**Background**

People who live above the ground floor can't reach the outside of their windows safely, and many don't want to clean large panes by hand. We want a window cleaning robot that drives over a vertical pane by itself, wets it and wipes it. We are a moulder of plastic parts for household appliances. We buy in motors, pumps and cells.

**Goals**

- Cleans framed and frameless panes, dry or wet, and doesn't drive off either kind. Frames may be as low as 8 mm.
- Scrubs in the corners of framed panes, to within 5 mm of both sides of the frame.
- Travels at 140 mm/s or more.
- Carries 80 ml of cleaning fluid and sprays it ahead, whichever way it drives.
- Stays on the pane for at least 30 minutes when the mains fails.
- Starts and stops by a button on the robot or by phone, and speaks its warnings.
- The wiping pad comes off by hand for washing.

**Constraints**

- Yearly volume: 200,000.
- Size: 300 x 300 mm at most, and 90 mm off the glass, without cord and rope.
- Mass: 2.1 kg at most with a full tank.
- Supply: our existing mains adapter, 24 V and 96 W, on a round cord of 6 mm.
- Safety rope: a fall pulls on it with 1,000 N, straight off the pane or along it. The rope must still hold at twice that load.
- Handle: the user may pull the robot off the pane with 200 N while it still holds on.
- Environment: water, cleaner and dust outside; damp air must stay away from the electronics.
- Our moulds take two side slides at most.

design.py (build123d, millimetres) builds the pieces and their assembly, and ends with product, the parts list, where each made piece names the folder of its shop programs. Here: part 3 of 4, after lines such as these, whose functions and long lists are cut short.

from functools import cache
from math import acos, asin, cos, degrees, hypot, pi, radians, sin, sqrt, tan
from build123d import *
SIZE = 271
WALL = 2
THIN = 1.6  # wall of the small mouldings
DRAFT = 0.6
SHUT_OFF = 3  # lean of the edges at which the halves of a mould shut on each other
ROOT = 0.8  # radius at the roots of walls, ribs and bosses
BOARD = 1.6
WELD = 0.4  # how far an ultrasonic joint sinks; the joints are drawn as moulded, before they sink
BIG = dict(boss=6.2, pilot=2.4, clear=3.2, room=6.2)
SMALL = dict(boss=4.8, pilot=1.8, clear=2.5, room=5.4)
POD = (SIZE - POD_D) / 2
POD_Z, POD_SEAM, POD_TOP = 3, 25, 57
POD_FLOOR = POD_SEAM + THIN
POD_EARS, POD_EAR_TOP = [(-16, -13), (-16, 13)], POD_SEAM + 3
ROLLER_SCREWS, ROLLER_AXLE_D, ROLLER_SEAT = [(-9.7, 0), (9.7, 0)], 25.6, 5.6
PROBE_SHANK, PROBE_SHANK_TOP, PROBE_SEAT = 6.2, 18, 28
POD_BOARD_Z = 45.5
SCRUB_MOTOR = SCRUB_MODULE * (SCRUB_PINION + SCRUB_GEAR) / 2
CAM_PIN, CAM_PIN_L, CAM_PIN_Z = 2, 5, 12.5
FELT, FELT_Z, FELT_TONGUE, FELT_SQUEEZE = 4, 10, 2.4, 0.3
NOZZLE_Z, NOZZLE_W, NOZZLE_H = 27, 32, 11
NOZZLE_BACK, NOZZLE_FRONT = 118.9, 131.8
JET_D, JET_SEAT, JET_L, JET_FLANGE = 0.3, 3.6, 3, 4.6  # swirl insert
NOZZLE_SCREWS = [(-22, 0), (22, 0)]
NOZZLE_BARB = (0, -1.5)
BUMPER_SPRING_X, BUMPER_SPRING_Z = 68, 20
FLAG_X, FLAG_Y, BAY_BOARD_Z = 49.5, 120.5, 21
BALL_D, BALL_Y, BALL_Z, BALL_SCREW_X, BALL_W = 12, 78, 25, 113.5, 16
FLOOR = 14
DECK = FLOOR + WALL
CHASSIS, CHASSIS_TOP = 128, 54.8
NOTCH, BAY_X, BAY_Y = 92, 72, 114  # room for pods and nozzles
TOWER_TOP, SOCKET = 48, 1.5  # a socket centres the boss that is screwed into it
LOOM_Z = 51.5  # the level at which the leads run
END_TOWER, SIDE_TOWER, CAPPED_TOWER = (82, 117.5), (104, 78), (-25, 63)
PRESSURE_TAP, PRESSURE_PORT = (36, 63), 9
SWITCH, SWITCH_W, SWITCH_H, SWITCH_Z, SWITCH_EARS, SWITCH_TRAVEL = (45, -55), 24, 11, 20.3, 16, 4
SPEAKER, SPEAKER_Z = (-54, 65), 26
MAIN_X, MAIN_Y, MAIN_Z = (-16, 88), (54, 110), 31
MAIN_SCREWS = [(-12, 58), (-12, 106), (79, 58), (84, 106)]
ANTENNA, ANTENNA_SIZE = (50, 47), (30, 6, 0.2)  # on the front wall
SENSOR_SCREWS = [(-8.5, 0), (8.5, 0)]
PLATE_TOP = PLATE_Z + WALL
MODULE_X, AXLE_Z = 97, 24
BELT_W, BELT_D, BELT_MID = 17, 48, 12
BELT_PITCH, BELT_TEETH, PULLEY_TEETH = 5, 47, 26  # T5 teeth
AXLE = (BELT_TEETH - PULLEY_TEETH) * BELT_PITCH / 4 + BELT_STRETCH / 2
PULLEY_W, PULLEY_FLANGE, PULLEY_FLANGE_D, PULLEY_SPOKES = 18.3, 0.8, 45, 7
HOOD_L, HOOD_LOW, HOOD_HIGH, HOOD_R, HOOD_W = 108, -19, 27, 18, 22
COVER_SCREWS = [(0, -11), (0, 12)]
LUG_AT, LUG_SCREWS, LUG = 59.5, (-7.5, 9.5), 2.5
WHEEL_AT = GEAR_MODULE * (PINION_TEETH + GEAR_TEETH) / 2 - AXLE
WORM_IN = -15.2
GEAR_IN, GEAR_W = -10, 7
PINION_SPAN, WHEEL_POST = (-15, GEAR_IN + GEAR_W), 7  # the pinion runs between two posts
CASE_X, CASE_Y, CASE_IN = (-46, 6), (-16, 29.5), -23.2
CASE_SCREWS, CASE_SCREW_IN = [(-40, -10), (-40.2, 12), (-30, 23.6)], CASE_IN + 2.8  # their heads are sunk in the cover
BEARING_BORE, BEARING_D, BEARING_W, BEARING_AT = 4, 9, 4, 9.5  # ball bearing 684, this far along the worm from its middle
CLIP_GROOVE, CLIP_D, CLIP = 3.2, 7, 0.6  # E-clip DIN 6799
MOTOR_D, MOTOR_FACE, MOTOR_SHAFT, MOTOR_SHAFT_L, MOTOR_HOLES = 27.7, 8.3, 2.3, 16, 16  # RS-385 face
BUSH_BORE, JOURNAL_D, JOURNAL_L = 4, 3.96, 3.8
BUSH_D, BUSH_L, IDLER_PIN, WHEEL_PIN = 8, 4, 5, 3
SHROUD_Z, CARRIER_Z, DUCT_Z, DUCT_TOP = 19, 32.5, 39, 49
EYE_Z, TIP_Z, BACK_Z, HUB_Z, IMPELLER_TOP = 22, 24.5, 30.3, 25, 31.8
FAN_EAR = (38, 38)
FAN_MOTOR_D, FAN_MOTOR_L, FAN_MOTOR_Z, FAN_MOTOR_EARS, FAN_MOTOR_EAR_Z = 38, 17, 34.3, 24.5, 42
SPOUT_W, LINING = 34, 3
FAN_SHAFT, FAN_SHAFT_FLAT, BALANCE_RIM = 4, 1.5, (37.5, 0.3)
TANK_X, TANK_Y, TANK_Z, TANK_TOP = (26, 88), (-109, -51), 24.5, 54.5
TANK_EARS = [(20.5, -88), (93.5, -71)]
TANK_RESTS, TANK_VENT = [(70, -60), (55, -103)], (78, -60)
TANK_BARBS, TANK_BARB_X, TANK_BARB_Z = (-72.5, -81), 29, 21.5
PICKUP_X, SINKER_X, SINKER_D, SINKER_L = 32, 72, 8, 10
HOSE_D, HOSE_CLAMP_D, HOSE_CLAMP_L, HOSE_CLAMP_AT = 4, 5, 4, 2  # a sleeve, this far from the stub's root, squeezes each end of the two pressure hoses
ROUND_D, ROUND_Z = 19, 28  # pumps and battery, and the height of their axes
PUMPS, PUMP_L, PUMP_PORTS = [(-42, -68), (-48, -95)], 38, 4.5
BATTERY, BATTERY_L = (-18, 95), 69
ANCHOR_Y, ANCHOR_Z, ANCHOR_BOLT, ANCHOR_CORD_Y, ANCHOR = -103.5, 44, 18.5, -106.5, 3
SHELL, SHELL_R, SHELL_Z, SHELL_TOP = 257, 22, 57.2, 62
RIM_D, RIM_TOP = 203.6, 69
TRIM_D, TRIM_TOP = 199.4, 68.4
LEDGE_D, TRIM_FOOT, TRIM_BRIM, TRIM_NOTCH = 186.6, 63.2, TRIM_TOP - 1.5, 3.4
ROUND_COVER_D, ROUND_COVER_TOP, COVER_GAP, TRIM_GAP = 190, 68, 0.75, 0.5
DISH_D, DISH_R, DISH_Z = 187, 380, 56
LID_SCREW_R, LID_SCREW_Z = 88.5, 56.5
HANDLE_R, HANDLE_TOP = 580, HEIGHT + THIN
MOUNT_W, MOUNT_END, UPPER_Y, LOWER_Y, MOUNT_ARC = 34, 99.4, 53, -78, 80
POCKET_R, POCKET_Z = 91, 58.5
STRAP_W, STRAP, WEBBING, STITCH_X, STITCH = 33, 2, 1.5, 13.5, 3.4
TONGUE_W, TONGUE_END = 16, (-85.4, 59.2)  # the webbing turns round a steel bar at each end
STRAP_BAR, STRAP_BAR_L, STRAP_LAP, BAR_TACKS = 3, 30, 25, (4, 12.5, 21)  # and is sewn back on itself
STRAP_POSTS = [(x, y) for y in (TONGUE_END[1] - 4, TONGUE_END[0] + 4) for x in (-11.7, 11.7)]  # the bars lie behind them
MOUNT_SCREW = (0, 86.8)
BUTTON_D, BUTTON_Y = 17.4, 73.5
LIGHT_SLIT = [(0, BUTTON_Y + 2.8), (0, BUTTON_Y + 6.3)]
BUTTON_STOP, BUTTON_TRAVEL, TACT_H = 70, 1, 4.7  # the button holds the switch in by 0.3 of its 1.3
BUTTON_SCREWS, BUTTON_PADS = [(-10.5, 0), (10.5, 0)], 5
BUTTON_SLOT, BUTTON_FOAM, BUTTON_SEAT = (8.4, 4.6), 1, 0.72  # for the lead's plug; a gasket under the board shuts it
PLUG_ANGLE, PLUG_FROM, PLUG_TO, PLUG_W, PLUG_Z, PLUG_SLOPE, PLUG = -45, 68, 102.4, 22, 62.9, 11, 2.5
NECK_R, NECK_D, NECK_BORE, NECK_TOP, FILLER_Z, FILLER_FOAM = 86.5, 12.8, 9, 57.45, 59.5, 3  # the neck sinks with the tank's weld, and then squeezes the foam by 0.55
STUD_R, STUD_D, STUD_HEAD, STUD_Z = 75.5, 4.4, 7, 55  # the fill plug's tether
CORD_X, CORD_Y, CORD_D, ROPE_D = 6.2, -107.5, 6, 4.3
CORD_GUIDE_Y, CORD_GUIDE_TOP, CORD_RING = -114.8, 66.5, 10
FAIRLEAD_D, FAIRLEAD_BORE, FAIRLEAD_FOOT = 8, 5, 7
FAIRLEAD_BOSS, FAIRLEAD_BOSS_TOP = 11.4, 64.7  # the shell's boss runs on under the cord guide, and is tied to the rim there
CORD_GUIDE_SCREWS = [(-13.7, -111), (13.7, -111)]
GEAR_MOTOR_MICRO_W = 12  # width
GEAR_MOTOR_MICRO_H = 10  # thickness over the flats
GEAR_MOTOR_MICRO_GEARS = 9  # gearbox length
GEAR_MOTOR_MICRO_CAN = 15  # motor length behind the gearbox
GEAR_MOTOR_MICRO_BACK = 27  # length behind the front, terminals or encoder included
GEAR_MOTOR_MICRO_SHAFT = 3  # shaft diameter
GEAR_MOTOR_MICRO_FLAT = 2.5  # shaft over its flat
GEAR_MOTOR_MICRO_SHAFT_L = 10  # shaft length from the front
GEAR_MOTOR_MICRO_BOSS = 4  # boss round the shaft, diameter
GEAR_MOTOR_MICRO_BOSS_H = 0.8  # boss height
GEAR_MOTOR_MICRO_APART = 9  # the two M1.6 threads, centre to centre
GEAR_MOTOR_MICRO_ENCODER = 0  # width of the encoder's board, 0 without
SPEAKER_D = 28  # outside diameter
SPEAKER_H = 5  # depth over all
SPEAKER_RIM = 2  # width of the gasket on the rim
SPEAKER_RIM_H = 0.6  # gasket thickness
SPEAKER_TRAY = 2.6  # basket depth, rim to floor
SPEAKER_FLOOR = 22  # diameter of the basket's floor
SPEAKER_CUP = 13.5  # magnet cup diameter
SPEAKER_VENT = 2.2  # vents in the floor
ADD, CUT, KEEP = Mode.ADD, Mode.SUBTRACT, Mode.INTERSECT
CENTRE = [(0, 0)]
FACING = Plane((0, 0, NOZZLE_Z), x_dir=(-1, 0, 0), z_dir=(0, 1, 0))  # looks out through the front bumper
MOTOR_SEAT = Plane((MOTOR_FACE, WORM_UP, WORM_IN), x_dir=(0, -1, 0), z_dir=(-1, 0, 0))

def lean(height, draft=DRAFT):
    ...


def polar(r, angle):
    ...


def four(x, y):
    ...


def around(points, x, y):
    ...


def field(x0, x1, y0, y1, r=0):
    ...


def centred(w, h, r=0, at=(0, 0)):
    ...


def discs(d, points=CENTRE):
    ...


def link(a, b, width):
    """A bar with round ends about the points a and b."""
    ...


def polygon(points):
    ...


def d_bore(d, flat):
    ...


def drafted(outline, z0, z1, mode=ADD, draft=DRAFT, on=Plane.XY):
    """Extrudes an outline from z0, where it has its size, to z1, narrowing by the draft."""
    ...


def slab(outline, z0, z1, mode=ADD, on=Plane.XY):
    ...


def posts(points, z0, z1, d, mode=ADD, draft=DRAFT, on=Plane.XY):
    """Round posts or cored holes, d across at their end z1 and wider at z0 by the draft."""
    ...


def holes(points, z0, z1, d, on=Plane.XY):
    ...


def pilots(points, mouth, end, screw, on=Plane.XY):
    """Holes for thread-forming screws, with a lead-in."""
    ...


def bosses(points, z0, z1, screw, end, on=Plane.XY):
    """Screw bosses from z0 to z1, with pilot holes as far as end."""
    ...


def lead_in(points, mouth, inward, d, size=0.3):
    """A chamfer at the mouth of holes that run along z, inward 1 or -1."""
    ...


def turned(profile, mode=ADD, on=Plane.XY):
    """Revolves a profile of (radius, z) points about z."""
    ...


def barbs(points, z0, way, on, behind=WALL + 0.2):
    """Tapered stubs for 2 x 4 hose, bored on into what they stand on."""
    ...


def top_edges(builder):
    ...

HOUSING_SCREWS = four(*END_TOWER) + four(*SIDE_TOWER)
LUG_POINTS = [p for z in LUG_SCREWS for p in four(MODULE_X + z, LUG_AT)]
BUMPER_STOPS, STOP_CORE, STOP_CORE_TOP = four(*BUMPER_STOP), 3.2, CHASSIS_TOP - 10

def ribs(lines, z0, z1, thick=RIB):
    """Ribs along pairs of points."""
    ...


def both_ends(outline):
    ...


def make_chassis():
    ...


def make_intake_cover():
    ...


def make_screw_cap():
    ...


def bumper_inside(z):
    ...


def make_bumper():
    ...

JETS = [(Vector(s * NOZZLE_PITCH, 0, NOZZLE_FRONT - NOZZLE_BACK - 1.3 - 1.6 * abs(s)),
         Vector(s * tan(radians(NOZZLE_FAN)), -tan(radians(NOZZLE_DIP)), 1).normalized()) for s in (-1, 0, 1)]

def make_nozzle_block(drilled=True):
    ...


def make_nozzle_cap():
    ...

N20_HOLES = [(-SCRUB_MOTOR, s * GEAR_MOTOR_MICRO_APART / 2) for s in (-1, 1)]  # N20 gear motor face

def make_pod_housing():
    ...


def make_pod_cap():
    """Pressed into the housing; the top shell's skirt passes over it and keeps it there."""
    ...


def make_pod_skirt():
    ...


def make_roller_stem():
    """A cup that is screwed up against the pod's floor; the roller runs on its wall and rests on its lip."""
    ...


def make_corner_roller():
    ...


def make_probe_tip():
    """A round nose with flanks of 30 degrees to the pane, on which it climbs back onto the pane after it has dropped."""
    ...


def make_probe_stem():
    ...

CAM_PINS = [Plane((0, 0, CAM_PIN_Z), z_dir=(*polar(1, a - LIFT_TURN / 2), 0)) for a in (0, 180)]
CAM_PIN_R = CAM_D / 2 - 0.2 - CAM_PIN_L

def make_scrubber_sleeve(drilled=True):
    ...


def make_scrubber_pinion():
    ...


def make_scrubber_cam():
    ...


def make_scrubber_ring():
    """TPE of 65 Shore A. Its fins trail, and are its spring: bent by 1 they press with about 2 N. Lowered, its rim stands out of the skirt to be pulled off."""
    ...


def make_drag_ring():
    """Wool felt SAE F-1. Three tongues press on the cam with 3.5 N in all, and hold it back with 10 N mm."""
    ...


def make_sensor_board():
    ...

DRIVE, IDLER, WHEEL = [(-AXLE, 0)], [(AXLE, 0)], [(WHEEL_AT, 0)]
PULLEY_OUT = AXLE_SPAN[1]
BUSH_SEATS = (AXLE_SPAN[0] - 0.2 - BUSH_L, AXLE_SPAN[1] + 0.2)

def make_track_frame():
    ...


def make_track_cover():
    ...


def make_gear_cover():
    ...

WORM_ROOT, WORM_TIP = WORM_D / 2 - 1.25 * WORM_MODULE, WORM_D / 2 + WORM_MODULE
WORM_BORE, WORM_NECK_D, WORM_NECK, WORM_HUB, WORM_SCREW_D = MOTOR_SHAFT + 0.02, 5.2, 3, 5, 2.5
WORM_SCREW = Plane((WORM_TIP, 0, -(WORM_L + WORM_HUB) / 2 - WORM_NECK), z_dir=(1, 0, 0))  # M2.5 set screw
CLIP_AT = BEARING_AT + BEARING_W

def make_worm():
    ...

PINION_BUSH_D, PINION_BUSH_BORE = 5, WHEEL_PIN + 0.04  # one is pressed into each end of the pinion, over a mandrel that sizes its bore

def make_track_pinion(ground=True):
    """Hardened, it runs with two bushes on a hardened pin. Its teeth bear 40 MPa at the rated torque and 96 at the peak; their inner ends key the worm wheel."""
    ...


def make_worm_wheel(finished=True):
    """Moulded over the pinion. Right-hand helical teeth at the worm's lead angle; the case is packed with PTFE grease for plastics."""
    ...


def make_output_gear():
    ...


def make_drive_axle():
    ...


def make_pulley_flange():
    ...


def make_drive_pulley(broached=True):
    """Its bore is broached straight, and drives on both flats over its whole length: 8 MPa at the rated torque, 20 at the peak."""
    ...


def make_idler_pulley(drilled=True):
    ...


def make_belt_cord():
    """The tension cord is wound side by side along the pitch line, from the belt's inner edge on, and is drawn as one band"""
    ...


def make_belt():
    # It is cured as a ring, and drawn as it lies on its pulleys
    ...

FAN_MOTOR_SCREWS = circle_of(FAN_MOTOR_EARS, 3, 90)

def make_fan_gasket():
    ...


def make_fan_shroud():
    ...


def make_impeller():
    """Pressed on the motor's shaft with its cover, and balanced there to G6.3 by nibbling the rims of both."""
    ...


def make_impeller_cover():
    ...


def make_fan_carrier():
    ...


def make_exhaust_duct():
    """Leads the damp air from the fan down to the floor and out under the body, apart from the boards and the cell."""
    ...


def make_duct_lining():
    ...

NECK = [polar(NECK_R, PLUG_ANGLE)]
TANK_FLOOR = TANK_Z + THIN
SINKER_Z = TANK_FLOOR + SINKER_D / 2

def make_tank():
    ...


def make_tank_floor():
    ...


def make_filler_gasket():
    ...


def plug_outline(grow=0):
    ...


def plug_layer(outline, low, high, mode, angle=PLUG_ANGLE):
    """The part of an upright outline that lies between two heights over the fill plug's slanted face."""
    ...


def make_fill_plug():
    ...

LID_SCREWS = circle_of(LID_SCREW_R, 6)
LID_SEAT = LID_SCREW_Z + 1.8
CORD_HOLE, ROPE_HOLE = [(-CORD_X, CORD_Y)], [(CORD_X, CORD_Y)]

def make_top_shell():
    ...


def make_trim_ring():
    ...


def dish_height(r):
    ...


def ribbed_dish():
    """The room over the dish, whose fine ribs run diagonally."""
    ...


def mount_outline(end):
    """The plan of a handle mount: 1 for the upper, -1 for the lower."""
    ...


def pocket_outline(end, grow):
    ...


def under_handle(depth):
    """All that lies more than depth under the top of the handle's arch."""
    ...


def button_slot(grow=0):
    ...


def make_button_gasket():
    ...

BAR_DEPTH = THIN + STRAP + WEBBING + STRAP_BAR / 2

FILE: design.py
def make_round_cover():
    r, skirt, under = ROUND_COVER_D / 2, LEDGE_D / 2 - 0.8, POCKET_Z - 1.8
    with BuildPart() as cover:
        with BuildSketch(Plane.XZ) as section:
            with BuildLine():
                RadiusArc((0, DISH_Z - WALL), (skirt - 0.05, dish_height(skirt) - WALL), -DISH_R)
                Polyline((skirt - 0.05, dish_height(skirt) - WALL), (skirt, TRIM_FOOT), (r, TRIM_FOOT), (r - 0.08, ROUND_COVER_TOP), (0, ROUND_COVER_TOP), (0, DISH_Z - WALL))
            make_face()
            fillet(section.vertices().sort_by_distance((skirt, dish_height(skirt) - WALL))[0], ROOT)
        revolve(axis=Axis.Z)
        fillet(top_edges(cover), 0.9)
        # pockets for the mounts and the fill plug
        for end in (1, -1):
            drafted(pocket_outline(end, 2.2), ROUND_COVER_TOP - 0.5, under)
            drafted(pocket_outline(end, 0.4), ROUND_COVER_TOP, POCKET_Z, CUT)
        plug_layer(plug_outline(2.2) & discs(2 * skirt + 0.6), -PLUG - 1.8, -0.8, ADD)
        posts(NECK, PLUG_Z + 1, FILLER_Z, NECK_D + 0.2)  # the filler's spout, which seals on the tank's neck
        plug_layer(plug_outline(0.4), -PLUG, 8, CUT)
        posts(NECK, FILLER_Z, ROUND_COVER_TOP, NECK_BORE - 0.1, CUT)
        holes([polar(STUD_R, PLUG_ANGLE)], POCKET_Z, ROUND_COVER_TOP, STUD_D)
        # bosses
        bosses(LID_SCREWS, ROUND_COVER_TOP - 1, LID_SEAT, SMALL, dish_height(LID_SCREW_R) - 1.2)
        bosses([CAPPED_TOWER], ROUND_COVER_TOP - 1, TOWER_TOP, BIG, dish_height(hypot(*CAPPED_TOWER)) - 1.8)
        bosses(around(BUTTON_SCREWS, 0, BUTTON_Y), under, POCKET_Z - 5.6, SMALL, POCKET_Z)
        slab(button_slot(), under, POCKET_Z, CUT)
        slab(button_slot(2.1), POCKET_Z - BUTTON_SEAT, POCKET_Z, CUT)
        add(ribbed_dish(), mode=CUT)
        with BuildPart():  # collars, each tied to its pocket's wall, hold the mounts' posts right under the strap's bars
            posts(STRAP_POSTS, POCKET_Z, HANDLE_TOP, 6.7)
            ribs([((x, y), (x, y - 4.4 * y / abs(y))) for x, y in STRAP_POSTS], POCKET_Z, HANDLE_TOP, 2)
            posts(STRAP_POSTS, HANDLE_TOP, POCKET_Z, SMALL["boss"] + 0.1, CUT)
            add(under_handle(BAR_DEPTH + STRAP_BAR / 2 + 0.3), mode=KEEP)
        holes(STRAP_POSTS + [MOUNT_SCREW], under, POCKET_Z, SMALL["clear"])
    return cover.part


def mount_flanks(end):
    """The room in which a mount's walls stand. Their ends lean for the mould"""
    front = UPPER_Y - 1.3 if end > 0 else LOWER_Y - 1.8
    with BuildPart(mode=Mode.PRIVATE) as room:
        posts(CENTRE, HANDLE_TOP, POCKET_Z, 2 * POCKET_R - 1.4, draft=SHUT_OFF)
        drafted(field(-SIZE, SIZE, front, end * SIZE), HANDLE_TOP, POCKET_Z, KEEP, SHUT_OFF)
    return room.part


def mount(end, screws):
    with BuildPart() as piece:
        drafted(mount_outline(end), POCKET_Z, HANDLE_TOP + 1)
        add(under_handle(0), mode=KEEP)
        fillet(top_edges(piece), 0.6)
        with BuildPart(mode=CUT):
            add(under_handle(THIN))
            add(mount_flanks(end), mode=CUT)
        with BuildPart(mode=CUT) as room:
            drafted(field(THIN - MOUNT_W / 2, MOUNT_W / 2 - THIN, 40 * end, 110 * end) & discs(2 * (POCKET_R - 0.3 - THIN)), POCKET_Z, HANDLE_TOP)
            add(under_handle(THIN), mode=KEEP)
            fillet(top_edges(room), ROOT)
        with BuildPart():
            posts(screws, HANDLE_TOP, POCKET_Z, SMALL["boss"])
            if end > 0:
                posts([(0, BUTTON_Y)], HANDLE_TOP, BUTTON_STOP, BUTTON_D + 3)
            add(under_handle(THIN / 2), mode=KEEP)
        with BuildPart():  # webs from the strap's posts to the side walls
            for x, y in screws[:2]:
                drafted(field(x, (MOUNT_W / 2 - 1) * x / abs(x), y - 1.3, y + 1.3), HANDLE_TOP, POCKET_Z)
            add(under_handle(THIN / 2), mode=KEEP)
            add(under_handle(BAR_DEPTH + 1), mode=CUT)
        for x, y in screws:
            pilots([(x, y)], POCKET_Z, POCKET_Z + 9.2, SMALL)
        if end > 0:
            posts([(0, BUTTON_Y)], BUTTON_STOP, HANDLE_TOP, BUTTON_D + 0.3, CUT)
            slab(centred(2, 5, at=(0, BUTTON_Y - BUTTON_D / 2)), BUTTON_STOP, BUTTON_STOP + 2.8, CUT)  # keyway for the button
    return piece.part


def make_upper_mount():
    return mount(1, STRAP_POSTS[:2] + [MOUNT_SCREW])


def make_lower_mount():
    return mount(-1, STRAP_POSTS[2:])


def make_button():
    at, flange = [(0, BUTTON_Y)], BUTTON_STOP - 1.2
    with BuildPart() as button:
        posts(at, BUTTON_STOP, HANDLE_TOP, BUTTON_D - 0.2)
        add(under_handle(0.3), mode=KEEP)  # a little sunk, so that the carrying hand passes over it
        fillet(top_edges(button), 0.6)
        posts(at, flange, BUTTON_STOP, BUTTON_D + 2.8, draft=0)
        slab(centred(1.6, 2, at=(0, BUTTON_Y - BUTTON_D / 2 - 0.2)), BUTTON_STOP, BUTTON_STOP + 2.4)
        with BuildPart(mode=CUT):
            posts(at, flange, HANDLE_TOP, BUTTON_D - 3.2)
            add(under_handle(1.9), mode=KEEP)
        drafted(centred(5.4, 1.6, at=at[0]), BUTTON_STOP + 3.5, POCKET_Z + BOARD + TACT_H)  # works the switch, and stops on its case
        slab(link(*LIGHT_SLIT, 1.3), BUTTON_STOP, HANDLE_TOP, CUT)
    return button.part


def make_button_board():
    with BuildPart() as board:
        slab(centred(28, 19.4, 1.5) - discs(2.4, BUTTON_SCREWS), 0, BOARD)
    return board.part


def make_main_board():
    with BuildPart() as board:
        slab(field(*MAIN_X, *MAIN_Y, 3) - discs(3.2, MAIN_SCREWS) - discs(5, [PRESSURE_TAP]), 0, BOARD)
    return board.part


GRIP = (LOWER_Y - 0.6, UPPER_Y - 2.2)


def strap_outline(ends=TONGUE_END, grip=GRIP):
    return field(-STRAP_W / 2, STRAP_W / 2, *grip) + field(-TONGUE_W / 2, TONGUE_W / 2, *ends)


def leather_outline(ends=TONGUE_END, grip=GRIP):
    """Its upper shoulders follow the arc of the mount."""
    return strap_outline(ends, grip) + (field(-STRAP_W / 2, STRAP_W / 2, 0, ends[1]) & discs(2 * MOUNT_ARC, [(0, grip[1] + 1.9 - MOUNT_ARC)]))


def make_strap():
    with BuildPart() as strap:
        slab(leather_outline(), POCKET_Z, HANDLE_TOP)
        add(under_handle(THIN), mode=KEEP)
        add(under_handle(THIN + STRAP), mode=CUT)
    return strap.part


WEBBING_R = HANDLE_R - THIN - STRAP - WEBBING / 2
LOOP_R = (STRAP_BAR + WEBBING) / 2
# Each end of the webbing as (length, turn toward the pane) along its middle: round the bar, up to its own underside, and back along that
LOOP = [(2, 0), (radians(210) * LOOP_R, 210), (4.7, 0), (radians(31.7) * LOOP_R, -31.7), (STRAP_LAP, 0)]


def webbing_path(end):
    """Lengths and turns from the top of the arch to one tip: -1 the lower, 1 the upper."""
    arch = asin(abs(TONGUE_END[end > 0]) / (HANDLE_R - BAR_DEPTH)) * WEBBING_R - LOOP[0][0]
    return [(arch, degrees(arch / WEBBING_R)), *LOOP]


def webbing_stations(end):
    """Places along that path, at the start, middle and end of each stretch; x runs along it and y out of its upper face."""
    places = [Location((0, HANDLE_TOP - HANDLE_R + WEBBING_R, 0))]
    for length, turn in webbing_path(end):
        chord = 2 * length / radians(turn) * sin(radians(turn / 4)) if turn else length / 2
        for _ in range(2):
            places.append(places[-1] * Location((*polar(chord, -turn / 4), 0), (0, 0, -turn / 2)))
    return places


def beside_strap(end):
    """The plane in which that end's path is drawn."""
    return Plane((0, 0, 0), x_dir=(0, end, 0), z_dir=(end, 0, 0))


def make_strap_webbing():
    """Polyester, cut hot; the warp of its tongues runs unbroken from loop to loop."""
    with BuildPart() as webbing:
        for end in (1, -1):
            faces = [[(place * Pos(0, s * WEBBING / 2)).position for place in webbing_stations(end)] for s in (1, -1)]
            with BuildSketch(mode=Mode.PRIVATE) as side:
                with BuildLine():
                    for points in faces:
                        for k, (_, turn) in enumerate(webbing_path(end)):
                            ThreePointArc(*points[2 * k:2 * k + 3]) if turn else Line(points[2 * k], points[2 * k + 2])
                    Line(faces[0][0], faces[1][0])
                    Line(faces[0][-1], faces[1][-1])
                make_face()
            slab(side.sketch, -TONGUE_W / 2, TONGUE_W / 2, on=beside_strap(end))
            grip = (side.sketch & field(-1, abs(GRIP[end > 0]), 0, HANDLE_TOP)).faces().sort_by(SortBy.AREA)[-1]
            slab(grip, -STRAP_W / 2, STRAP_W / 2, on=beside_strap(end))
    return webbing.part


def make_bar_tack():
    """A dense row of stitches across the webbing's lap. They pass through both layers, and only their face is drawn"""
    with BuildPart() as thread:
        slab(field(-1, 1, WEBBING / 2, WEBBING / 2 + 0.4, 0.15), 1.5 - TONGUE_W / 2, TONGUE_W / 2 - 1.5)
    return thread.part


def make_stitching():
    """One row of running stitches, half sunk in the strap."""
    count = int((UPPER_Y - LOWER_Y - 3) / STITCH)
    on_strap = lambda y, up: (y, HANDLE_TOP - HANDLE_R + sqrt((HANDLE_R - THIN + up) ** 2 - y * y))
    marks = [(LOWER_Y + 0.5 + k * STITCH + s, up) for k in range(count) for s, up in ((0, -0.1), (0.4, 0.15), (2.2, 0.15), (2.6, -0.1))]
    with BuildPart() as thread:
        slab(polygon([on_strap(*m) for m in marks] + [on_strap(y, -0.45) for y, _ in [marks[-1]] + marks[-4::-4]]), -0.35, 0.35, on=Plane.YZ)
    return thread.part


def cord_guide_outline(inset=0):
    return field(inset - MOUNT_W / 2, MOUNT_W / 2 - inset, CORD_GUIDE_Y + inset, -90, 3 - inset)


def cord_guide_notch(mode):
    """The guide's wall along the rim is open round the fairlead's boss."""
    half = FAIRLEAD_BOSS / 2 + 0.4
    drafted(field(CORD_X - half, CORD_X + half, CORD_Y, -TRIM_D / 2), SHELL_TOP, CORD_GUIDE_TOP - THIN, mode, SHUT_OFF)


def make_cord_guide():
    under = CORD_GUIDE_TOP - THIN
    with BuildPart() as guide:
        drafted(cord_guide_outline(), SHELL_TOP, CORD_GUIDE_TOP, draft=1)
        fillet(top_edges(guide), 0.6)
        posts(CENTRE, CORD_GUIDE_TOP, SHELL_TOP, RIM_D + 0.3, CUT)
        slab(cord_guide_outline(1.3) - discs(RIM_D + 2.9), SHELL_TOP, under, CUT)
        cord_guide_notch(CUT)
        posts(CORD_GUIDE_SCREWS, under, SHELL_TOP, SMALL["boss"] + 0.6)
        bosses(CORD_GUIDE_SCREWS, SHELL_TOP, LID_SEAT, SMALL, under + 0.3)
        posts(CORD_HOLE, CORD_GUIDE_TOP, CORD_GUIDE_TOP + 0.6, CORD_RING - 0.7, draft=30)
        holes(CORD_HOLE, under - 0.5, CORD_GUIDE_TOP + 0.6, CORD_D + 0.8)
        lead_in(CORD_HOLE, CORD_GUIDE_TOP + 0.6, -1, CORD_D + 0.8, 0.7)
        holes(ROPE_HOLE, under - 0.5, CORD_GUIDE_TOP, FAIRLEAD_D + 0.4)
    return guide.part


# ---------------------------------------------------------------- bought parts and springs

def make_screw(d, length, head, high, point):
    """A pan head screw with a cross recess; point is the length of its tip."""
    tip = 0.1 * d if point > d / 2 else d / 2 - point
    with BuildPart() as screw:
        turned([(0, -length), (tip, -length), (d / 2, point - length), (d / 2, 0), (head / 2, 0), (head / 2, 0.5 * high), (0.32 * head, high), (0, high)])
        slab(centred(0.5 * head, 0.11 * head) + centred(0.11 * head, 0.5 * head), 0.35 * high, high, CUT)
    return screw.part


@cache
def tapping(d, length):
    return make_screw(d, length, 1.9 * d, 0.83 * d, 0.8 * d)


def make_tube(outer, bore, length):
    with BuildPart() as tube:
        slab(discs(outer) - discs(bore), 0, length)
    return tube.part


def make_dowel(d, length):
    with BuildPart() as pin:
        posts(CENTRE, 0, length, d, draft=0)
        chamfer(pin.edges().filter_by(GeomType.CIRCLE), 0.08 * d)
    return pin.part


def make_set_screw():
    with BuildPart() as screw:
        turned([(0, -3), (0.95, -3), (WORM_SCREW_D / 2, -2.7), (WORM_SCREW_D / 2, 0), (0, 0)])
        with BuildSketch():
            RegularPolygon(0.65, 6, major_radius=False)
        extrude(amount=-1.2, mode=CUT)
    return screw.part


def make_hub_nut():
    with BuildPart() as nut:
        with BuildSketch():
            RegularPolygon(2.75, 6, major_radius=False)
        extrude(amount=2.4)
        turned([(0, 2.4), (2.6, 2.4), (2.6, 3.6), (2.2, 4), (0, 4)])
        holes(CENTRE, 0, 4, 3)
    return nut.part


def make_clinch_nut():
    with BuildPart() as nut:
        turned([(2, -0.9), (2.7, -0.9), (2.7, 0), (3.95, 0), (3.95, 2), (2, 2)])
    return nut.part


def make_bearing_inner():
    return make_tube(5.6, BEARING_BORE, BEARING_W)


def make_bearing_outer():
    r, shield = BEARING_D / 2, 3.9
    with BuildPart() as ring:
        turned([(shield, 0), (r, 0), (r, BEARING_W), (shield, BEARING_W), (shield, BEARING_W - 0.3), (2.83, BEARING_W - 0.3), (2.83, 0.3), (shield, 0.3)])
    return ring.part


def make_clip():
    with BuildPart() as clip:
        slab(discs(CLIP_D) - discs(CLIP_GROOVE) - polygon([(0, -1.35), (1, -1.35), (4, -2.2), (4, 2.2), (1, 1.35), (0, 1.35)]), 0, CLIP)
    return clip.part


def make_jet():
    """Two slots beside a core lead the water tangentially into a chamber, from which it spins out as a cone of mist."""
    r = JET_SEAT / 2 + 0.048
    with BuildPart() as jet:
        turned([(0, -JET_L), (r - 0.3, -JET_L), (r, 0.3 - JET_L), (r, 0), (JET_FLANGE / 2, 0), (JET_FLANGE / 2, 0.5), (0, 0.5)])
        turned([(0, -0.9), (0.6, -0.9), (0.6, -0.5), (JET_D / 2, 0), (JET_D / 2, 0.3), (0.5, 0.5), (0, 0.5)], CUT)
        slab(both_ends(field(0, 1.3, 0.25, 0.55)), -0.9, -0.6, CUT)
        holes([(1.1, 0.4), (-1.1, -0.4)], -JET_L, -0.6, 0.6)
    return jet.part


def make_sinker():
    """The gauze across its mouth is not drawn"""
    return make_tube(SINKER_D, 4, SINKER_L)


def make_antenna():
    with BuildPart() as foil:
        slab(centred(*ANTENNA_SIZE[:2], 0.5), 0, ANTENNA_SIZE[2])
    return foil.part


def make_strain_relief():
    with BuildPart() as bush:
        turned([(CORD_D / 2, -9), (4.65, -9), (6.05, -ANCHOR - 0.1), (5.45, -ANCHOR - 0.1), (5.45, 0), (CORD_D / 2, 0)])
        slab(centred(20, 9.8), -9, 0, KEEP)
        slab(discs(14.1) & centred(20, 12.4) - discs(CORD_D), 0, 6)
    return bush.part


def make_track_motor():
    with BuildPart() as motor:
        posts(CENTRE, 0, -32.3, MOTOR_D, draft=0)
        fillet(top_edges(motor), 0.9)
        posts(CENTRE, -32.3, -37.8, MOTOR_D - 1, draft=0)  # end cap
        posts(CENTRE, -37.8, -39.4, MOTOR_D - 2, draft=0)  # encoder board
        posts(CENTRE, -39.4, -43, 13, draft=0)  # its magnet's cover
        slab(centred(4, 9, at=(-9.5, 0)), -39.4, -43)  # socket
        posts(CENTRE, 0, 2, 10, draft=0)
        holes(CENTRE, 2, -3, MOTOR_SHAFT + 0.04)
        holes([(-MOTOR_HOLES / 2, 0), (MOTOR_HOLES / 2, 0)], 0, -3.5, 2.5)
    return motor.part


def make_track_motor_shaft():
    with BuildPart() as shaft:
        posts(CENTRE, -2.9, MOTOR_SHAFT_L, MOTOR_SHAFT, draft=0)
    return shaft.part


def make_fan_motor():
    ear = FAN_MOTOR_EAR_Z - FAN_MOTOR_Z
    with BuildPart() as motor:
        posts(CENTRE, 0, FAN_MOTOR_L, FAN_MOTOR_D, draft=0)
        fillet(top_edges(motor), 1.5)
        slab(discs(FAN_MOTOR_D + 3) + [link((0, 0), at, 6.4) for at in FAN_MOTOR_SCREWS] - discs(SMALL["clear"], FAN_MOTOR_SCREWS), ear, ear + 1.5)
        posts(CENTRE, 0, -1.8, 11.9, draft=0)
        slab(centred(8, 5, at=(0, 14)), FAN_MOTOR_L, FAN_MOTOR_L + 2.4)  # socket
        holes(CENTRE, -1.8, 6, 5.06)
    return motor.part


def make_fan_motor_shaft():
    hub, shoulder = HUB_Z - FAN_MOTOR_Z, IMPELLER_TOP - FAN_MOTOR_Z
    with BuildPart() as shaft:
        posts(CENTRE, shoulder, 5.9, 5, draft=0)
        slab(d_bore(FAN_SHAFT, FAN_SHAFT_FLAT), hub + 0.3, shoulder)
        posts(CENTRE, hub - 5, hub + 0.3, 3, draft=0)  # M3
    return shaft.part


def make_gear_motor_micro_motor():
    end = -GEAR_MOTOR_MICRO_GEARS - GEAR_MOTOR_MICRO_CAN
    top = Align.CENTER, Align.CENTER, Align.MAX
    with BuildPart() as motor:
        Box(GEAR_MOTOR_MICRO_W, GEAR_MOTOR_MICRO_H, 1.5, align=top)  # front plate
        with Locations((0, 0, -GEAR_MOTOR_MICRO_GEARS + 1)):
            Box(GEAR_MOTOR_MICRO_W, GEAR_MOTOR_MICRO_H, 1, align=top)
        with Locations((GEAR_MOTOR_MICRO_W / 2 - 1.1, 1.1 - GEAR_MOTOR_MICRO_H / 2, -0.5), (1.1 - GEAR_MOTOR_MICRO_W / 2, GEAR_MOTOR_MICRO_H / 2 - 1.1, -0.5)):
            Cylinder(1, GEAR_MOTOR_MICRO_GEARS - 1, align=top)  # posts between the plates
        with Locations((-1.8, -1.8, 0.8 - GEAR_MOTOR_MICRO_GEARS)):
            Cylinder(2.9, 3.2, align=(Align.CENTER, Align.CENTER, Align.MIN))  # a middle gear
        Cylinder(GEAR_MOTOR_MICRO_BOSS / 2, GEAR_MOTOR_MICRO_BOSS_H, align=(Align.CENTER, Align.CENTER, Align.MIN))
        Cylinder(GEAR_MOTOR_MICRO_SHAFT / 2 + 0.03, 4, mode=Mode.SUBTRACT)
        with Locations((-GEAR_MOTOR_MICRO_APART / 2, 0, 0), (GEAR_MOTOR_MICRO_APART / 2, 0, 0)):
            Cylinder(0.8, 4, mode=Mode.SUBTRACT)
        with BuildSketch(Plane.XY.offset(-GEAR_MOTOR_MICRO_GEARS)):
            Circle(GEAR_MOTOR_MICRO_W / 2)
            Rectangle(GEAR_MOTOR_MICRO_W + 1, GEAR_MOTOR_MICRO_H, mode=Mode.INTERSECT)
        extrude(amount=-GEAR_MOTOR_MICRO_CAN)
        with Locations((0, 0, end)):
            Cylinder(2.5, 1, align=top)  # rear bearing
        with Locations((-4, 0, end), (4, 0, end)):
            Box(0.4, 1.8, 3, align=top)  # terminals
        if GEAR_MOTOR_MICRO_ENCODER:
            with Locations((0, 0, end - 2)):
                Box(GEAR_MOTOR_MICRO_ENCODER, GEAR_MOTOR_MICRO_H, 1, align=top)
                Cylinder(0.5, 4, align=top)
            with Locations((0, 0, -GEAR_MOTOR_MICRO_BACK)):
                Cylinder(3.8, 3, align=(Align.CENTER, Align.CENTER, Align.MIN))  # magnet on the motor's rear shaft
    return motor.part


def make_gear_motor_micro_shaft():
    with BuildPart() as shaft:
        with Locations((0, 0, -4.5)):
            Cylinder(GEAR_MOTOR_MICRO_SHAFT / 2, GEAR_MOTOR_MICRO_SHAFT_L + 4.5, align=(Align.CENTER, Align.CENTER, Align.MIN))
        with Locations((0, GEAR_MOTOR_MICRO_FLAT - GEAR_MOTOR_MICRO_SHAFT / 2, GEAR_MOTOR_MICRO_BOSS_H + 0.2)):
            Box(GEAR_MOTOR_MICRO_SHAFT, GEAR_MOTOR_MICRO_SHAFT, GEAR_MOTOR_MICRO_SHAFT_L, align=(Align.CENTER, Align.MIN, Align.MIN), mode=Mode.SUBTRACT)
        with BuildSketch(Plane.XY.offset(-4.5)):
            Circle(3.3)
            with PolarLocations(3.5, 22):
                Rectangle(0.9, 0.5)  # teeth of the last gear
        extrude(amount=2.8)
    return shaft.part


def make_optical_switch():
    with BuildPart() as switch:
        slab(centred(10, 4.5), 0, 6)
        slab(centred(4, 4.5), 1.2, 6, CUT)
    return switch.part


def make_pressure_sensor():
    with BuildPart() as sensor:
        slab(centred(7, 7, 0.4), 0, 3.6)
        slab(Sketch([centred(10, 0.9, at=(0, y)).face() for y in (-2.54, 0, 2.54)]), 0, 0.3)
        posts(CENTRE, 3.6, PRESSURE_PORT, 2.9, draft=1)
        holes(CENTRE, 2, PRESSURE_PORT, 1)
    return sensor.part


def make_tact_switch():
    with BuildPart() as body:
        slab(centred(6, 6), 0, TACT_H - BUTTON_TRAVEL)
        slab(centred(9, 0.7, at=(0, 2.25)) + centred(9, 0.7, at=(0, -2.25)), 0, 0.3)
        holes(CENTRE, TACT_H, 2.7 - BUTTON_TRAVEL, 3.7)
    return body.part


def make_tact_plunger():
    with BuildPart() as plunger:
        posts(CENTRE, 2.7, TACT_H, 3.5, draft=0)
    return plunger.part


def make_power_switch():
    ears = [(-SWITCH_EARS, 0), (SWITCH_EARS, 0)]
    with BuildPart() as case:
        slab(link(*ears, 6) - discs(SMALL["clear"], ears), 0, THIN)
        slab(centred(SWITCH_W, SWITCH_H), 0, 3.9)
        slab(centred(11 + SWITCH_TRAVEL, 7.2), 0.6, 2.6, CUT)
        slab(centred(7.2 + SWITCH_TRAVEL, 5.2), 0, 0.6, CUT)
    return case.part


def make_power_slider():
    with BuildPart() as slider:
        slab(centred(11, 7), 0.7, 2.5)
        slab(centred(7, 5, 1.5), -5.3, 0.7)
    return slider.part


def make_ball_guide():
    # The ball, which rolls in its case, is drawn in one with it
    ball = bumper_inside(BALL_Z) - 0.15 - BALL_D / 2
    with BuildPart() as guide:
        slab(field(BALL_SCREW_X + 3.5, CHASSIS - 0.2, -BALL_W / 2, BALL_W / 2, 1), DECK, BALL_Z + 8)
        slab(link((BALL_SCREW_X, 0), (ball, 0), 6) - discs(SMALL["clear"], [(BALL_SCREW_X, 0)]), DECK, DECK + WALL)
        with Locations((ball, 0, BALL_Z)):
            Sphere(BALL_D / 2, rotation=(0, 90, 0))
    return guide.part

def make_pump():
    with BuildPart() as pump:
        posts(CENTRE, 0, -PUMP_L, ROUND_D, draft=0)
        chamfer(pump.edges().filter_by(GeomType.CIRCLE), 0.6)
        turned([(ROUND_D / 2 - 0.4, -15), (ROUND_D, -15), (ROUND_D, -16), (ROUND_D / 2 - 0.4, -16)], CUT)  # between head and motor
        barbs([(0, PUMP_PORTS), (0, -PUMP_PORTS)], 0, 1, Plane.XY)
    return pump.part


def make_vent_valve():
    with BuildPart() as valve:
        turned([(0.8, 0.8), (3, 0.8), (3, 0), (1.65, 0), (1.65, -THIN), (2, -THIN), (1.5, -3), (0.5, -7), (0, -7), (0, -6.2), (0.8, -2.5)])
    return valve.part


def make_battery():
    with BuildPart() as pack:
        posts(CENTRE, 0, -BATTERY_L, ROUND_D, draft=0)
        fillet(pack.edges().filter_by(GeomType.CIRCLE), 1)
    return pack.part


def make_speaker_basket():
    a, b, g = SPEAKER_D / 2 - SPEAKER_RIM - 0.8, SPEAKER_FLOOR / 2, -SPEAKER_RIM_H
    with BuildPart() as basket:
        with BuildSketch(Plane.XZ):  # 0.5 mm sheet, pressed to a tray with a flat rim
            with BuildLine():
                Polyline((0, -SPEAKER_TRAY), (b, -SPEAKER_TRAY), (a, g), (SPEAKER_D / 2, g), (SPEAKER_D / 2, g - 0.5), (a + 0.5, g - 0.5), (b + 0.4, -SPEAKER_TRAY - 0.5), (0, -SPEAKER_TRAY - 0.5), close=True)
            make_face()
        revolve(axis=Axis.Z)
        with PolarLocations((SPEAKER_CUP + SPEAKER_FLOOR) / 4, 6):
            Cylinder(SPEAKER_VENT / 2, 100, mode=Mode.SUBTRACT)
        with Locations((0, 0, -SPEAKER_H)):
            Cylinder(SPEAKER_CUP / 2, SPEAKER_H - SPEAKER_TRAY, align=(Align.CENTER, Align.CENTER, Align.MIN))  # the magnet in its cup
        fillet(basket.edges().group_by(Axis.Z)[0], 0.5)
    return basket.part


def make_speaker_cone():
    a, g, c = SPEAKER_D / 2 - SPEAKER_RIM, -SPEAKER_RIM_H, SPEAKER_CUP * 0.36
    roll, low = 0.07 * SPEAKER_D, -SPEAKER_TRAY + 0.6
    with BuildPart() as cone:
        with BuildSketch(Plane.XZ):  # rim, roll, cone and dome: one curve drawn twice, 0.25 mm apart
            with BuildLine():
                for up in (0, 0.25):
                    Line((a - 0.02, g + up), (a - 0.8, g + up))
                    ThreePointArc((a - 0.8, g + up), (a - 0.8 - roll / 2, g + up + 0.1 * roll), (a - 0.8 - roll, g + up))
                    Line((a - 0.8 - roll, g + up), (c, low + up))
                    ThreePointArc((c, low + up), (c / 2, low + up + 0.19 * c), (0, low + up + 0.25 * c))
                Line((a - 0.02, g), (a - 0.02, g + 0.25))
                Line((0, low + 0.25 * c), (0, low + 0.25 * c + 0.25))
            make_face()
        revolve(axis=Axis.Z)
    return cone.part


def make_speaker_gasket():
    with BuildPart() as gasket:
        Cylinder(SPEAKER_D / 2, SPEAKER_RIM_H, align=(Align.CENTER, Align.CENTER, Align.MAX))
        Cylinder(SPEAKER_D / 2 - SPEAKER_RIM, SPEAKER_RIM_H, align=(Align.CENTER, Align.CENTER, Align.MAX), mode=Mode.SUBTRACT)
    return gasket.part


def make_speaker_terminals():
    wide = (SPEAKER_FLOOR - SPEAKER_CUP) / 2 - 0.6
    with BuildPart() as terminals:
        with Locations((0, -(SPEAKER_FLOOR + SPEAKER_CUP) / 4, -SPEAKER_TRAY - 0.5)):
            Box(SPEAKER_CUP * 0.38, wide, 0.6, align=(Align.CENTER, Align.CENTER, Align.MAX))
        with Locations((-SPEAKER_CUP * 0.1, -(SPEAKER_FLOOR + SPEAKER_CUP) / 4, -SPEAKER_TRAY - 1.1), (SPEAKER_CUP * 0.1, -(SPEAKER_FLOOR + SPEAKER_CUP) / 4, -SPEAKER_TRAY - 1.1)):
            Cylinder(min(wide, SPEAKER_CUP * 0.2) * 0.4, 0.2, align=(Align.CENTER, Align.CENTER, Align.MAX))  # solder
    return terminals.part


# outside diameter, wire, active coils, free length, fitted length
PLATE_SPRING = (16, 0.8, 2.5, 14.5, FLOOR - PLATE_TOP)
BUMPER_SPRING = (6.4, 0.5, 10, 27, bumper_inside(BUMPER_SPRING_Z) - BAY_Y)
PROBE_SPRING = (5.6, 0.35, 8, 19, PROBE_SEAT - PROBE_SHANK_TOP)


def spring(outer, wire, coils, free, fitted):
    return make_tube(outer, outer - 2 * wire, fitted)


def make_plate_spring():
    return spring(*PLATE_SPRING)


def make_bumper_spring():
    return spring(*BUMPER_SPRING)


def make_probe_spring():
    return spring(*PROBE_SPRING)


# ---------------------------------------------------------------- places in the robot

FLIP = Rot(180, 0, 0)
ENDS = [Location(), Rot(0, 0, 180)]  # front, rear
MODULES = [end * Plane((MODULE_X, 0, AXLE_Z), x_dir=(0, 1, 0), z_dir=(1, 0, 0)).location for end in ENDS]  # right, left
MOTORS = [module * MOTOR_SEAT.location for module in MODULES]
WORMS = [motor * Pos(0, 0, MOTOR_FACE - WHEEL_AT) for motor in MOTORS]
NOZZLES = [end * FACING.offset(NOZZLE_BACK).location for end in ENDS]
SCRUB_PODS = [Location((-POD, POD, 0), (0, 0, 135)), Location((-POD, -POD, 0), (0, 0, -135))]  # front, rear
ROLLER_PODS = [Location((POD, POD, 0), (0, 0, 45)), Location((POD, -POD, 0), (0, 0, -45))]
PODS = SCRUB_PODS + ROLLER_PODS
SCRUB_MOTORS = [pod * Pos(-SCRUB_MOTOR, 0, POD_FLOOR) * Rot(0, 0, 90) * FLIP for pod in SCRUB_PODS]
SENSORS = ([pod * Pos(0, 0, POD_BOARD_Z + BOARD) * Rot(0, 0, -90) * FLIP for pod in PODS]
           + [end * Pos(x, FLAG_Y, BAY_BOARD_Z) for end in ENDS for x in (FLAG_X, -FLAG_X)])
BUMPER_SPRINGS = [end * FACING.offset(BAY_Y).location * Pos(x, BUMPER_SPRING_Z - NOZZLE_Z) for end in ENDS for x in (BUMPER_SPRING_X, -BUMPER_SPRING_X)]
BALL_GUIDES = [end * Pos(0, y) for end in ENDS for y in (BALL_Y, -BALL_Y)]
PUMP_PLACES = [Location((*at, ROUND_Z), (0, 90, turn)) for at, turn in zip(PUMPS, (0, 90))]  # ports side by side, and one over the other
# roots of the stubs that are under pressure: those of the nozzles, then the pumps' outlets
PRESSURE_STUBS = [nozzle * Pos(*NOZZLE_BARB, -1.4 - WELD) * FLIP for nozzle in NOZZLES] + [pump * Pos(0, s * PUMP_PORTS) for pump, s in zip(PUMP_PLACES, (1, -1))]
SPEAKER_PLACE = Pos(*SPEAKER, SPEAKER_Z + SPEAKER_RIM_H + 0.5)
TACT = Pos(0, BUTTON_Y, POCKET_Z + BOARD)

DRIVE_PULLEYS = [module * Pos(-AXLE, 0, PULLEY_OUT) * Rot(0, 180, 0) for module in MODULES]
IDLER_PULLEYS = [module * Pos(AXLE, 0, PULLEY_OUT) * Rot(0, 180, 0) * Rot(0, 0, 180 / PULLEY_TEETH) for module in MODULES]
STRAP_BARS = [beside_strap(end).location * webbing_stations(end)[4] * Pos(0, -LOOP_R) for end in (1, -1)]  # upper, lower
STRAP_LAPS = [beside_strap(end).location * webbing_stations(end)[-3] for end in (1, -1)]
ANTENNA_PLACE = Location((ANTENNA[0], BAY_Y - WALL - lean(CHASSIS_TOP - ANTENNA[1]), ANTENNA[1]), (90 - DRAFT, 0, 0))

# Keyed sockets on the main board, and how high their plugs stand: JST SH, GH, ZH, PH, XH, VH and NV
SOCKETS = {"left track": (1, 58.5), "front pump": (13, 58.5), "rear pump": (20.5, 58.5), "bumper 4": (28.3, 58.5), "switch": (44.7, 59.6), "supply": (69, 59.6),
           "fan": (47, 70), "right track": (84, 72), "probe 4": (84, 85), "probe 3": (84, 95), "bumper 2": (-3, 105.5), "button": (7.5, 105.5), "bumper 1": (18, 105.5),
           "battery": (30, 104.4), "probe 2": (-12, 66.5), "rear scrubber": (-12, 74.5), "speaker": (-12, 82), "probe 1": (-12, 90),
           "front scrubber": (-12, 98), "bumper 3": (-2, 66)}
PLUGS = dict.fromkeys(SOCKETS, 7.3) | {"speaker": 6.3, "front pump": 5.8, "rear pump": 5.8, "left track": 8, "right track": 8, "fan": 9.8,
                                       "supply": 16.5, "switch": 16.5, "battery": 16.5}
POWER_CORE, POWER_Z = 1.8, 54.5  # the cores of the VH and NV plugs, and the level to which they turn
POWER_PITCH = {"supply": 3.96, "battery": 3.96, "switch": 5}
PROCESSOR, PRESSURE_SENSOR = (19, 86), (61, 83)


def seats(points, z, on=(Location(),), below=False):
    """Places of screws whose heads bear at z, from above or from below."""
    return [place * Pos(x, y, z) * (FLIP if below else Location()) for place in on for x, y in points]


def placed(piece, places):
    return [place * piece for place in places]


def point(place, x=0, y=0, z=0):
    return [round(v, 3) for v in (place * Pos(x, y, z)).position]


def way(place, x=0, y=0, z=1):
    return [round(b - a, 3) for a, b in zip(point(place), point(place, x, y, z))]


def copies(name, *numbers):
    return [f"{name}-{n}" for n in numbers]


def share(name, k, each):
    """The copies that belong to the k-th of several like units."""
    return copies(name, *range((k - 1) * each + 1, k * each + 1))


def lead(d, corners, finish="black plastic", body="frame", riding=0):
    """A cable along corners, bent at three diameters; its first points ride on body."""
    corners = [Vector(*c) for c in corners]
    runs = [(b - a).normalized() for a, b in zip(corners, corners[1:])]
    through = [(0, corners[0], runs[0])]
    for k, (before, after) in enumerate(zip(runs, runs[1:]), 1):
        reach = 3 * d * tan(radians(before.get_angle(after) / 2))
        through += [(k, corners[k] - before * reach, before), (k, corners[k] + after * reach, after)]
    through.append((len(runs), corners[-1], runs[-1]))
    through = [p for p, q in zip(through, through[1:]) if (q[1] - p[1]).dot(p[2]) > 0.5] + through[-1:]
    return {"d": d, "finish": finish, "through": [[body if k < riding else "frame", [round(v, 2) for v in at], [round(v, 3) for v in run]] for k, at, run in through]}


CORES = ["red plastic", "black plastic", "yellow plastic", "white plastic", "green plastic", "blue plastic"]


def loom(cores, d, corners, **more):
    """Wires that run side by side along the same corners."""
    shifts = [(k - (cores - 1) / 2) * d for k in range(cores)]
    ends = (0, len(corners) - 1)
    return [lead(d, [(x + 0.95 * s, y + 0.3 * s, z + 0.6 * s * (k not in ends)) for k, (x, y, z) in enumerate(corners)], colour, **more) for s, colour in zip(shifts, CORES)]


def power_lead(colours, corners, socket):
    """Single cores along the same corners, which spread to the contacts of their plug."""
    ways = [k - (len(colours) - 1) / 2 for k in range(len(colours))]
    return [lead(POWER_CORE, [(x + s * POWER_CORE, y + s * POWER_CORE, z) for x, y, z in corners] + [(x + s * POWER_PITCH[socket], y, z) for x, y, z in to_socket(socket, POWER_Z)], f"{colour} plastic")
            for s, colour in zip(ways, colours)]


def on_floor(d, *points):
    return [(x, y, d / 2) for x, y in points]


def cord(d, x, y, below, outside, finish):
    """A cord from the anchor plate at x, y up through the cord guide, then in a fair curve through the points outside."""
    inside = [(x, y, ANCHOR_Z - below), (x, y, ANCHOR_Z + ANCHOR + 6), (x, CORD_Y, SHELL_TOP), (x, CORD_Y, CORD_GUIDE_TOP)]
    points = [Vector(*p) for p in inside[-1:] + outside + outside[-1:]]
    runs = [Vector(after.X - before.X, after.Y - before.Y, (after.Z - before.Z) * (at.Z > d / 2)).normalized() for before, at, after in zip(points, points[1:], points[2:])]
    through = [["frame", list(at), [0, 0, 1]] for at in inside] + [["frame", list(at), [round(v, 3) for v in run]] for at, run in zip(outside, runs)]
    return {"d": d, "finish": finish, "through": through}


def to_socket(name, z=LOOM_Z):
    return [(*SOCKETS[name], z), (*SOCKETS[name], MAIN_Z + BOARD + PLUGS[name])]


if __name__ == "__main__":
    assembly = Compound(children=[
        make_chassis(),  # Chassis-1
        make_top_shell(),  # Top shell-1
        make_trim_ring(),  # Trim ring-1
        make_round_cover(),  # Round cover-1
        make_upper_mount(),  # Upper mount-1
        make_lower_mount(),  # Lower mount-1
        make_strap(),  # Strap-1
        make_strap_webbing(),  # Strap webbing-1
        *placed(make_dowel(STRAP_BAR, STRAP_BAR_L), seats(CENTRE, -STRAP_BAR_L / 2, STRAP_BARS)),  # Strap bar
        *placed(make_bar_tack(), seats([(along, 0) for along in BAR_TACKS], 0, STRAP_LAPS)),  # Bar tack
        *placed(make_stitching(), [Pos(-STITCH_X, 0), Pos(STITCH_X, 0)]),  # Stitching
        make_button(),  # Button-1
        Pos(0, BUTTON_Y, POCKET_Z) * make_button_board(),  # Button board-1
        Pos(0, 0, POCKET_Z - BUTTON_SEAT) * make_button_gasket(),  # Button gasket-1
        TACT * make_tact_switch(),  # Tact switch-1
        TACT * make_tact_plunger(),  # Tact plunger-1
        Rot(0, 0, PLUG_ANGLE) * make_fill_plug(),  # Fill plug-1
        Pos(*NECK[0], FILLER_Z - FILLER_FOAM) * make_filler_gasket(),  # Filler gasket-1
        make_cord_guide(),  # Cord guide-1
        *placed(tapping(2.2, 6.5), seats(around(BUTTON_SCREWS, 0, BUTTON_Y), POCKET_Z + BOARD)),  # Button board screw
        *placed(tapping(2.2, 9.5), seats(STRAP_POSTS + [MOUNT_SCREW], POCKET_Z - 1.8, below=True)),  # Mount screw
        *placed(tapping(2.2, 8), seats(LID_SCREWS + CORD_GUIDE_SCREWS, LID_SCREW_Z, below=True)),  # Lid screw
        *placed(tapping(2.9, 9.5), seats(HOUSING_SCREWS + [CAPPED_TOWER], TOWER_TOP - WALL, below=True)),  # Housing screw
        Pos(*CAPPED_TOWER, FLOOR + 1) * make_screw_cap(),  # Screw cap-1
        # bumpers
        *placed(make_bumper(), ENDS),  # Bumper
        *placed(make_bumper_spring(), BUMPER_SPRINGS),  # Bumper spring
        *placed(tapping(2.9, 6.5), seats(BUMPER_STOPS, CHASSIS_TOP)),  # Bumper stop screw
        *placed(make_nozzle_block(), NOZZLES),  # Nozzle block
        *placed(make_nozzle_cap(), NOZZLES),  # Nozzle cap
        *placed(make_jet(), [nozzle * Plane(at, z_dir=out).location for nozzle in NOZZLES for at, out in JETS]),  # Jet
        *placed(tapping(2.2, 8), seats(NOZZLE_SCREWS, 0, NOZZLES, True)),  # Nozzle screw
        *placed(make_ball_guide(), BALL_GUIDES),  # Ball guide
        *placed(tapping(2.2, 6.5), seats([(BALL_SCREW_X, 0)], DECK + WALL, BALL_GUIDES)),  # Ball guide screw
        # corner pods
        *placed(make_pod_housing(), PODS),  # Pod housing
        *placed(make_pod_cap(), SCRUB_PODS),  # Scrubber pod cap
        *placed(make_pod_cap(), ROLLER_PODS),  # Roller pod cap
        *placed(make_pod_skirt(), SCRUB_PODS),  # Pod skirt
        *placed(make_roller_stem(), ROLLER_PODS),  # Roller stem
        *placed(make_corner_roller(), ROLLER_PODS),  # Corner roller
        *placed(tapping(2.2, 8), seats(ROLLER_SCREWS, POD_FLOOR, ROLLER_PODS)),  # Roller screw
        *placed(tapping(2.9, 13), seats(POD_EARS, POD_SEAM - WALL, SCRUB_PODS, True) + seats(POD_EARS, POD_SEAM, ROLLER_PODS, True)),  # Pod screw
        *placed(make_probe_tip(), PODS),  # Probe tip
        *placed(make_probe_stem(), PODS),  # Probe stem
        *placed(make_probe_spring(), seats(CENTRE, PROBE_SHANK_TOP, PODS)),  # Probe spring
        *placed(make_sensor_board(), SENSORS),  # Sensor board
        *placed(make_optical_switch(), seats(CENTRE, BOARD, SENSORS)),  # Optical switch
        *placed(tapping(2.2, 6.5), seats(SENSOR_SCREWS, 0, SENSORS[:4], True) + seats(SENSOR_SCREWS, BOARD, SENSORS[4:])),  # Sensor screw
        *placed(make_gear_motor_micro_motor(), SCRUB_MOTORS),  # Scrubber motor
        *placed(make_gear_motor_micro_shaft(), SCRUB_MOTORS),  # Scrubber motor shaft
        *placed(make_screw(1.6, 3, 3.2, 1.3, 0.2), seats(N20_HOLES, POD_SEAM, SCRUB_PODS, True)),  # Scrubber motor screw
        *placed(make_scrubber_pinion(), [pod * Pos(-SCRUB_MOTOR, 0) * Rot(0, 0, -90) for pod in SCRUB_PODS]),  # Scrubber pinion
        *placed(make_scrubber_sleeve(), SCRUB_PODS),  # Scrubber sleeve
        *placed(make_scrubber_cam(), SCRUB_PODS),  # Scrubber cam
        *placed(make_dowel(CAM_PIN, CAM_PIN_L), [pod * pin.offset(CAM_PIN_R).location for pod in SCRUB_PODS for pin in CAM_PINS]),  # Cam pin
        *placed(make_scrubber_ring(), SCRUB_PODS),  # Scrubber ring
        *placed(make_drag_ring(), seats(CENTRE, FELT_Z, SCRUB_PODS)),  # Drag ring
        # track modules
        *placed(make_track_frame(), MODULES),  # Track frame
        *placed(make_track_cover(), MODULES),  # Track cover
        *placed(make_gear_cover(), MODULES),  # Gear cover
        *placed(make_belt(), seats(CENTRE, BELT_MID, MODULES)),  # Belt
        *placed(make_belt_cord(), seats(CENTRE, BELT_MID, MODULES)),  # Belt cord
        *placed(make_drive_pulley(), DRIVE_PULLEYS),  # Drive pulley
        *placed(make_idler_pulley(), IDLER_PULLEYS),  # Idler pulley
        *placed(make_pulley_flange(), seats(CENTRE, PULLEY_W, DRIVE_PULLEYS + IDLER_PULLEYS, True)),  # Pulley flange
        *placed(make_drive_axle(), seats(DRIVE, 0, MODULES)),  # Drive axle
        *placed(make_output_gear(), seats(DRIVE, GEAR_IN, MODULES)),  # Output gear
        *placed(make_track_pinion(), seats(WHEEL, 0, MODULES)),  # Track pinion
        *placed(make_worm_wheel(), seats(WHEEL, 0, MODULES)),  # Worm wheel
        *placed(make_tube(PINION_BUSH_D, PINION_BUSH_BORE, BUSH_L), [m * Pos(WHEEL_AT, 0, z) for m in MODULES for z in (PINION_SPAN[0], PINION_SPAN[1] - BUSH_L)]),  # Pinion bush
        *placed(make_worm(), WORMS),  # Worm
        *placed(make_bearing_inner(), seats(CENTRE, BEARING_AT, WORMS)),  # Worm bearing inner
        *placed(make_bearing_outer(), seats(CENTRE, BEARING_AT, WORMS)),  # Worm bearing outer
        *placed(make_clip(), seats(CENTRE, CLIP_AT, WORMS)),  # Worm clip
        *placed(make_set_screw(), [worm * WORM_SCREW.offset(3 + MOTOR_SHAFT / 2 - WORM_TIP).location for worm in WORMS]),  # Worm screw
        *placed(make_track_motor(), MOTORS),  # Track motor
        *placed(make_track_motor_shaft(), MOTORS),  # Track motor shaft
        *placed(make_tube(BUSH_D, BUSH_BORE, BUSH_L), [m * Pos(-AXLE, 0, z) for m in MODULES for z in BUSH_SEATS]),  # Bush
        *placed(make_dowel(IDLER_PIN, 30), seats(IDLER, -4, MODULES)),  # Idler pin
        *placed(make_dowel(WHEEL_PIN, 22), seats(WHEEL, 0.8 - 22, MODULES)),  # Wheel pin
        *placed(make_screw(2.5, 5, 5, 2.1, 0.3), seats([(-MOTOR_HOLES / 2, 0), (MOTOR_HOLES / 2, 0)], MOTOR_FACE - CASE_X[1] - lean(WORM_IN + 2), MOTORS)),  # Track motor screw
        *placed(tapping(2.9, 9.5), seats(COVER_SCREWS, HOOD_W - 2 - WALL, MODULES, True)),  # Track cover screw
        *placed(tapping(2.9, 9.5), seats(CASE_SCREWS, CASE_SCREW_IN, MODULES, True)),  # Gear cover screw
        *placed(tapping(2.9, 9.5), seats(LUG_POINTS, DECK + LUG - 0.03)),  # Lug screw
        # fan
        make_intake_cover(),  # Intake cover-1
        Pos(0, 0, DECK) * make_fan_gasket(),  # Fan gasket-1
        make_fan_shroud(),  # Fan shroud-1
        make_impeller(),  # Impeller-1
        make_impeller_cover(),  # Impeller cover-1
        make_fan_carrier(),  # Fan carrier-1
        Pos(0, 0, FAN_MOTOR_Z) * make_fan_motor(),  # Fan motor-1
        Pos(0, 0, FAN_MOTOR_Z) * make_fan_motor_shaft(),  # Fan motor shaft-1
        Pos(0, 0, HUB_Z) * FLIP * make_hub_nut(),  # Impeller nut-1
        make_exhaust_duct(),  # Exhaust duct-1
        Pos(0, 0, DUCT_TOP - THIN - LINING) * make_duct_lining(),  # Duct lining-1
        *placed(tapping(2.2, 8), seats(FAN_MOTOR_SCREWS, FAN_MOTOR_EAR_Z + 1.5)),  # Fan motor screw
        *placed(tapping(2.9, 19), seats(four(*FAN_EAR), DUCT_Z + WALL)),  # Fan screw
        # water, electrics and tether
        make_tank(),  # Tank-1
        make_tank_floor(),  # Tank floor-1
        Pos(*TANK_VENT, TANK_TOP) * make_vent_valve(),  # Vent valve-1
        *placed(make_sinker(), [Location((SINKER_X, y, SINKER_Z), (0, 90, 0)) for y in TANK_BARBS]),  # Sinker
        *placed(tapping(2.9, 9.5), seats(TANK_EARS, TANK_FLOOR)),  # Tank screw
        *placed(make_pump(), PUMP_PLACES),  # Pump
        *placed(make_tube(HOSE_CLAMP_D, HOSE_D, HOSE_CLAMP_L), seats(CENTRE, HOSE_CLAMP_AT, PRESSURE_STUBS)),  # Hose clamp
        Location((*BATTERY, ROUND_Z), (0, 90, 0)) * make_battery(),  # Battery-1
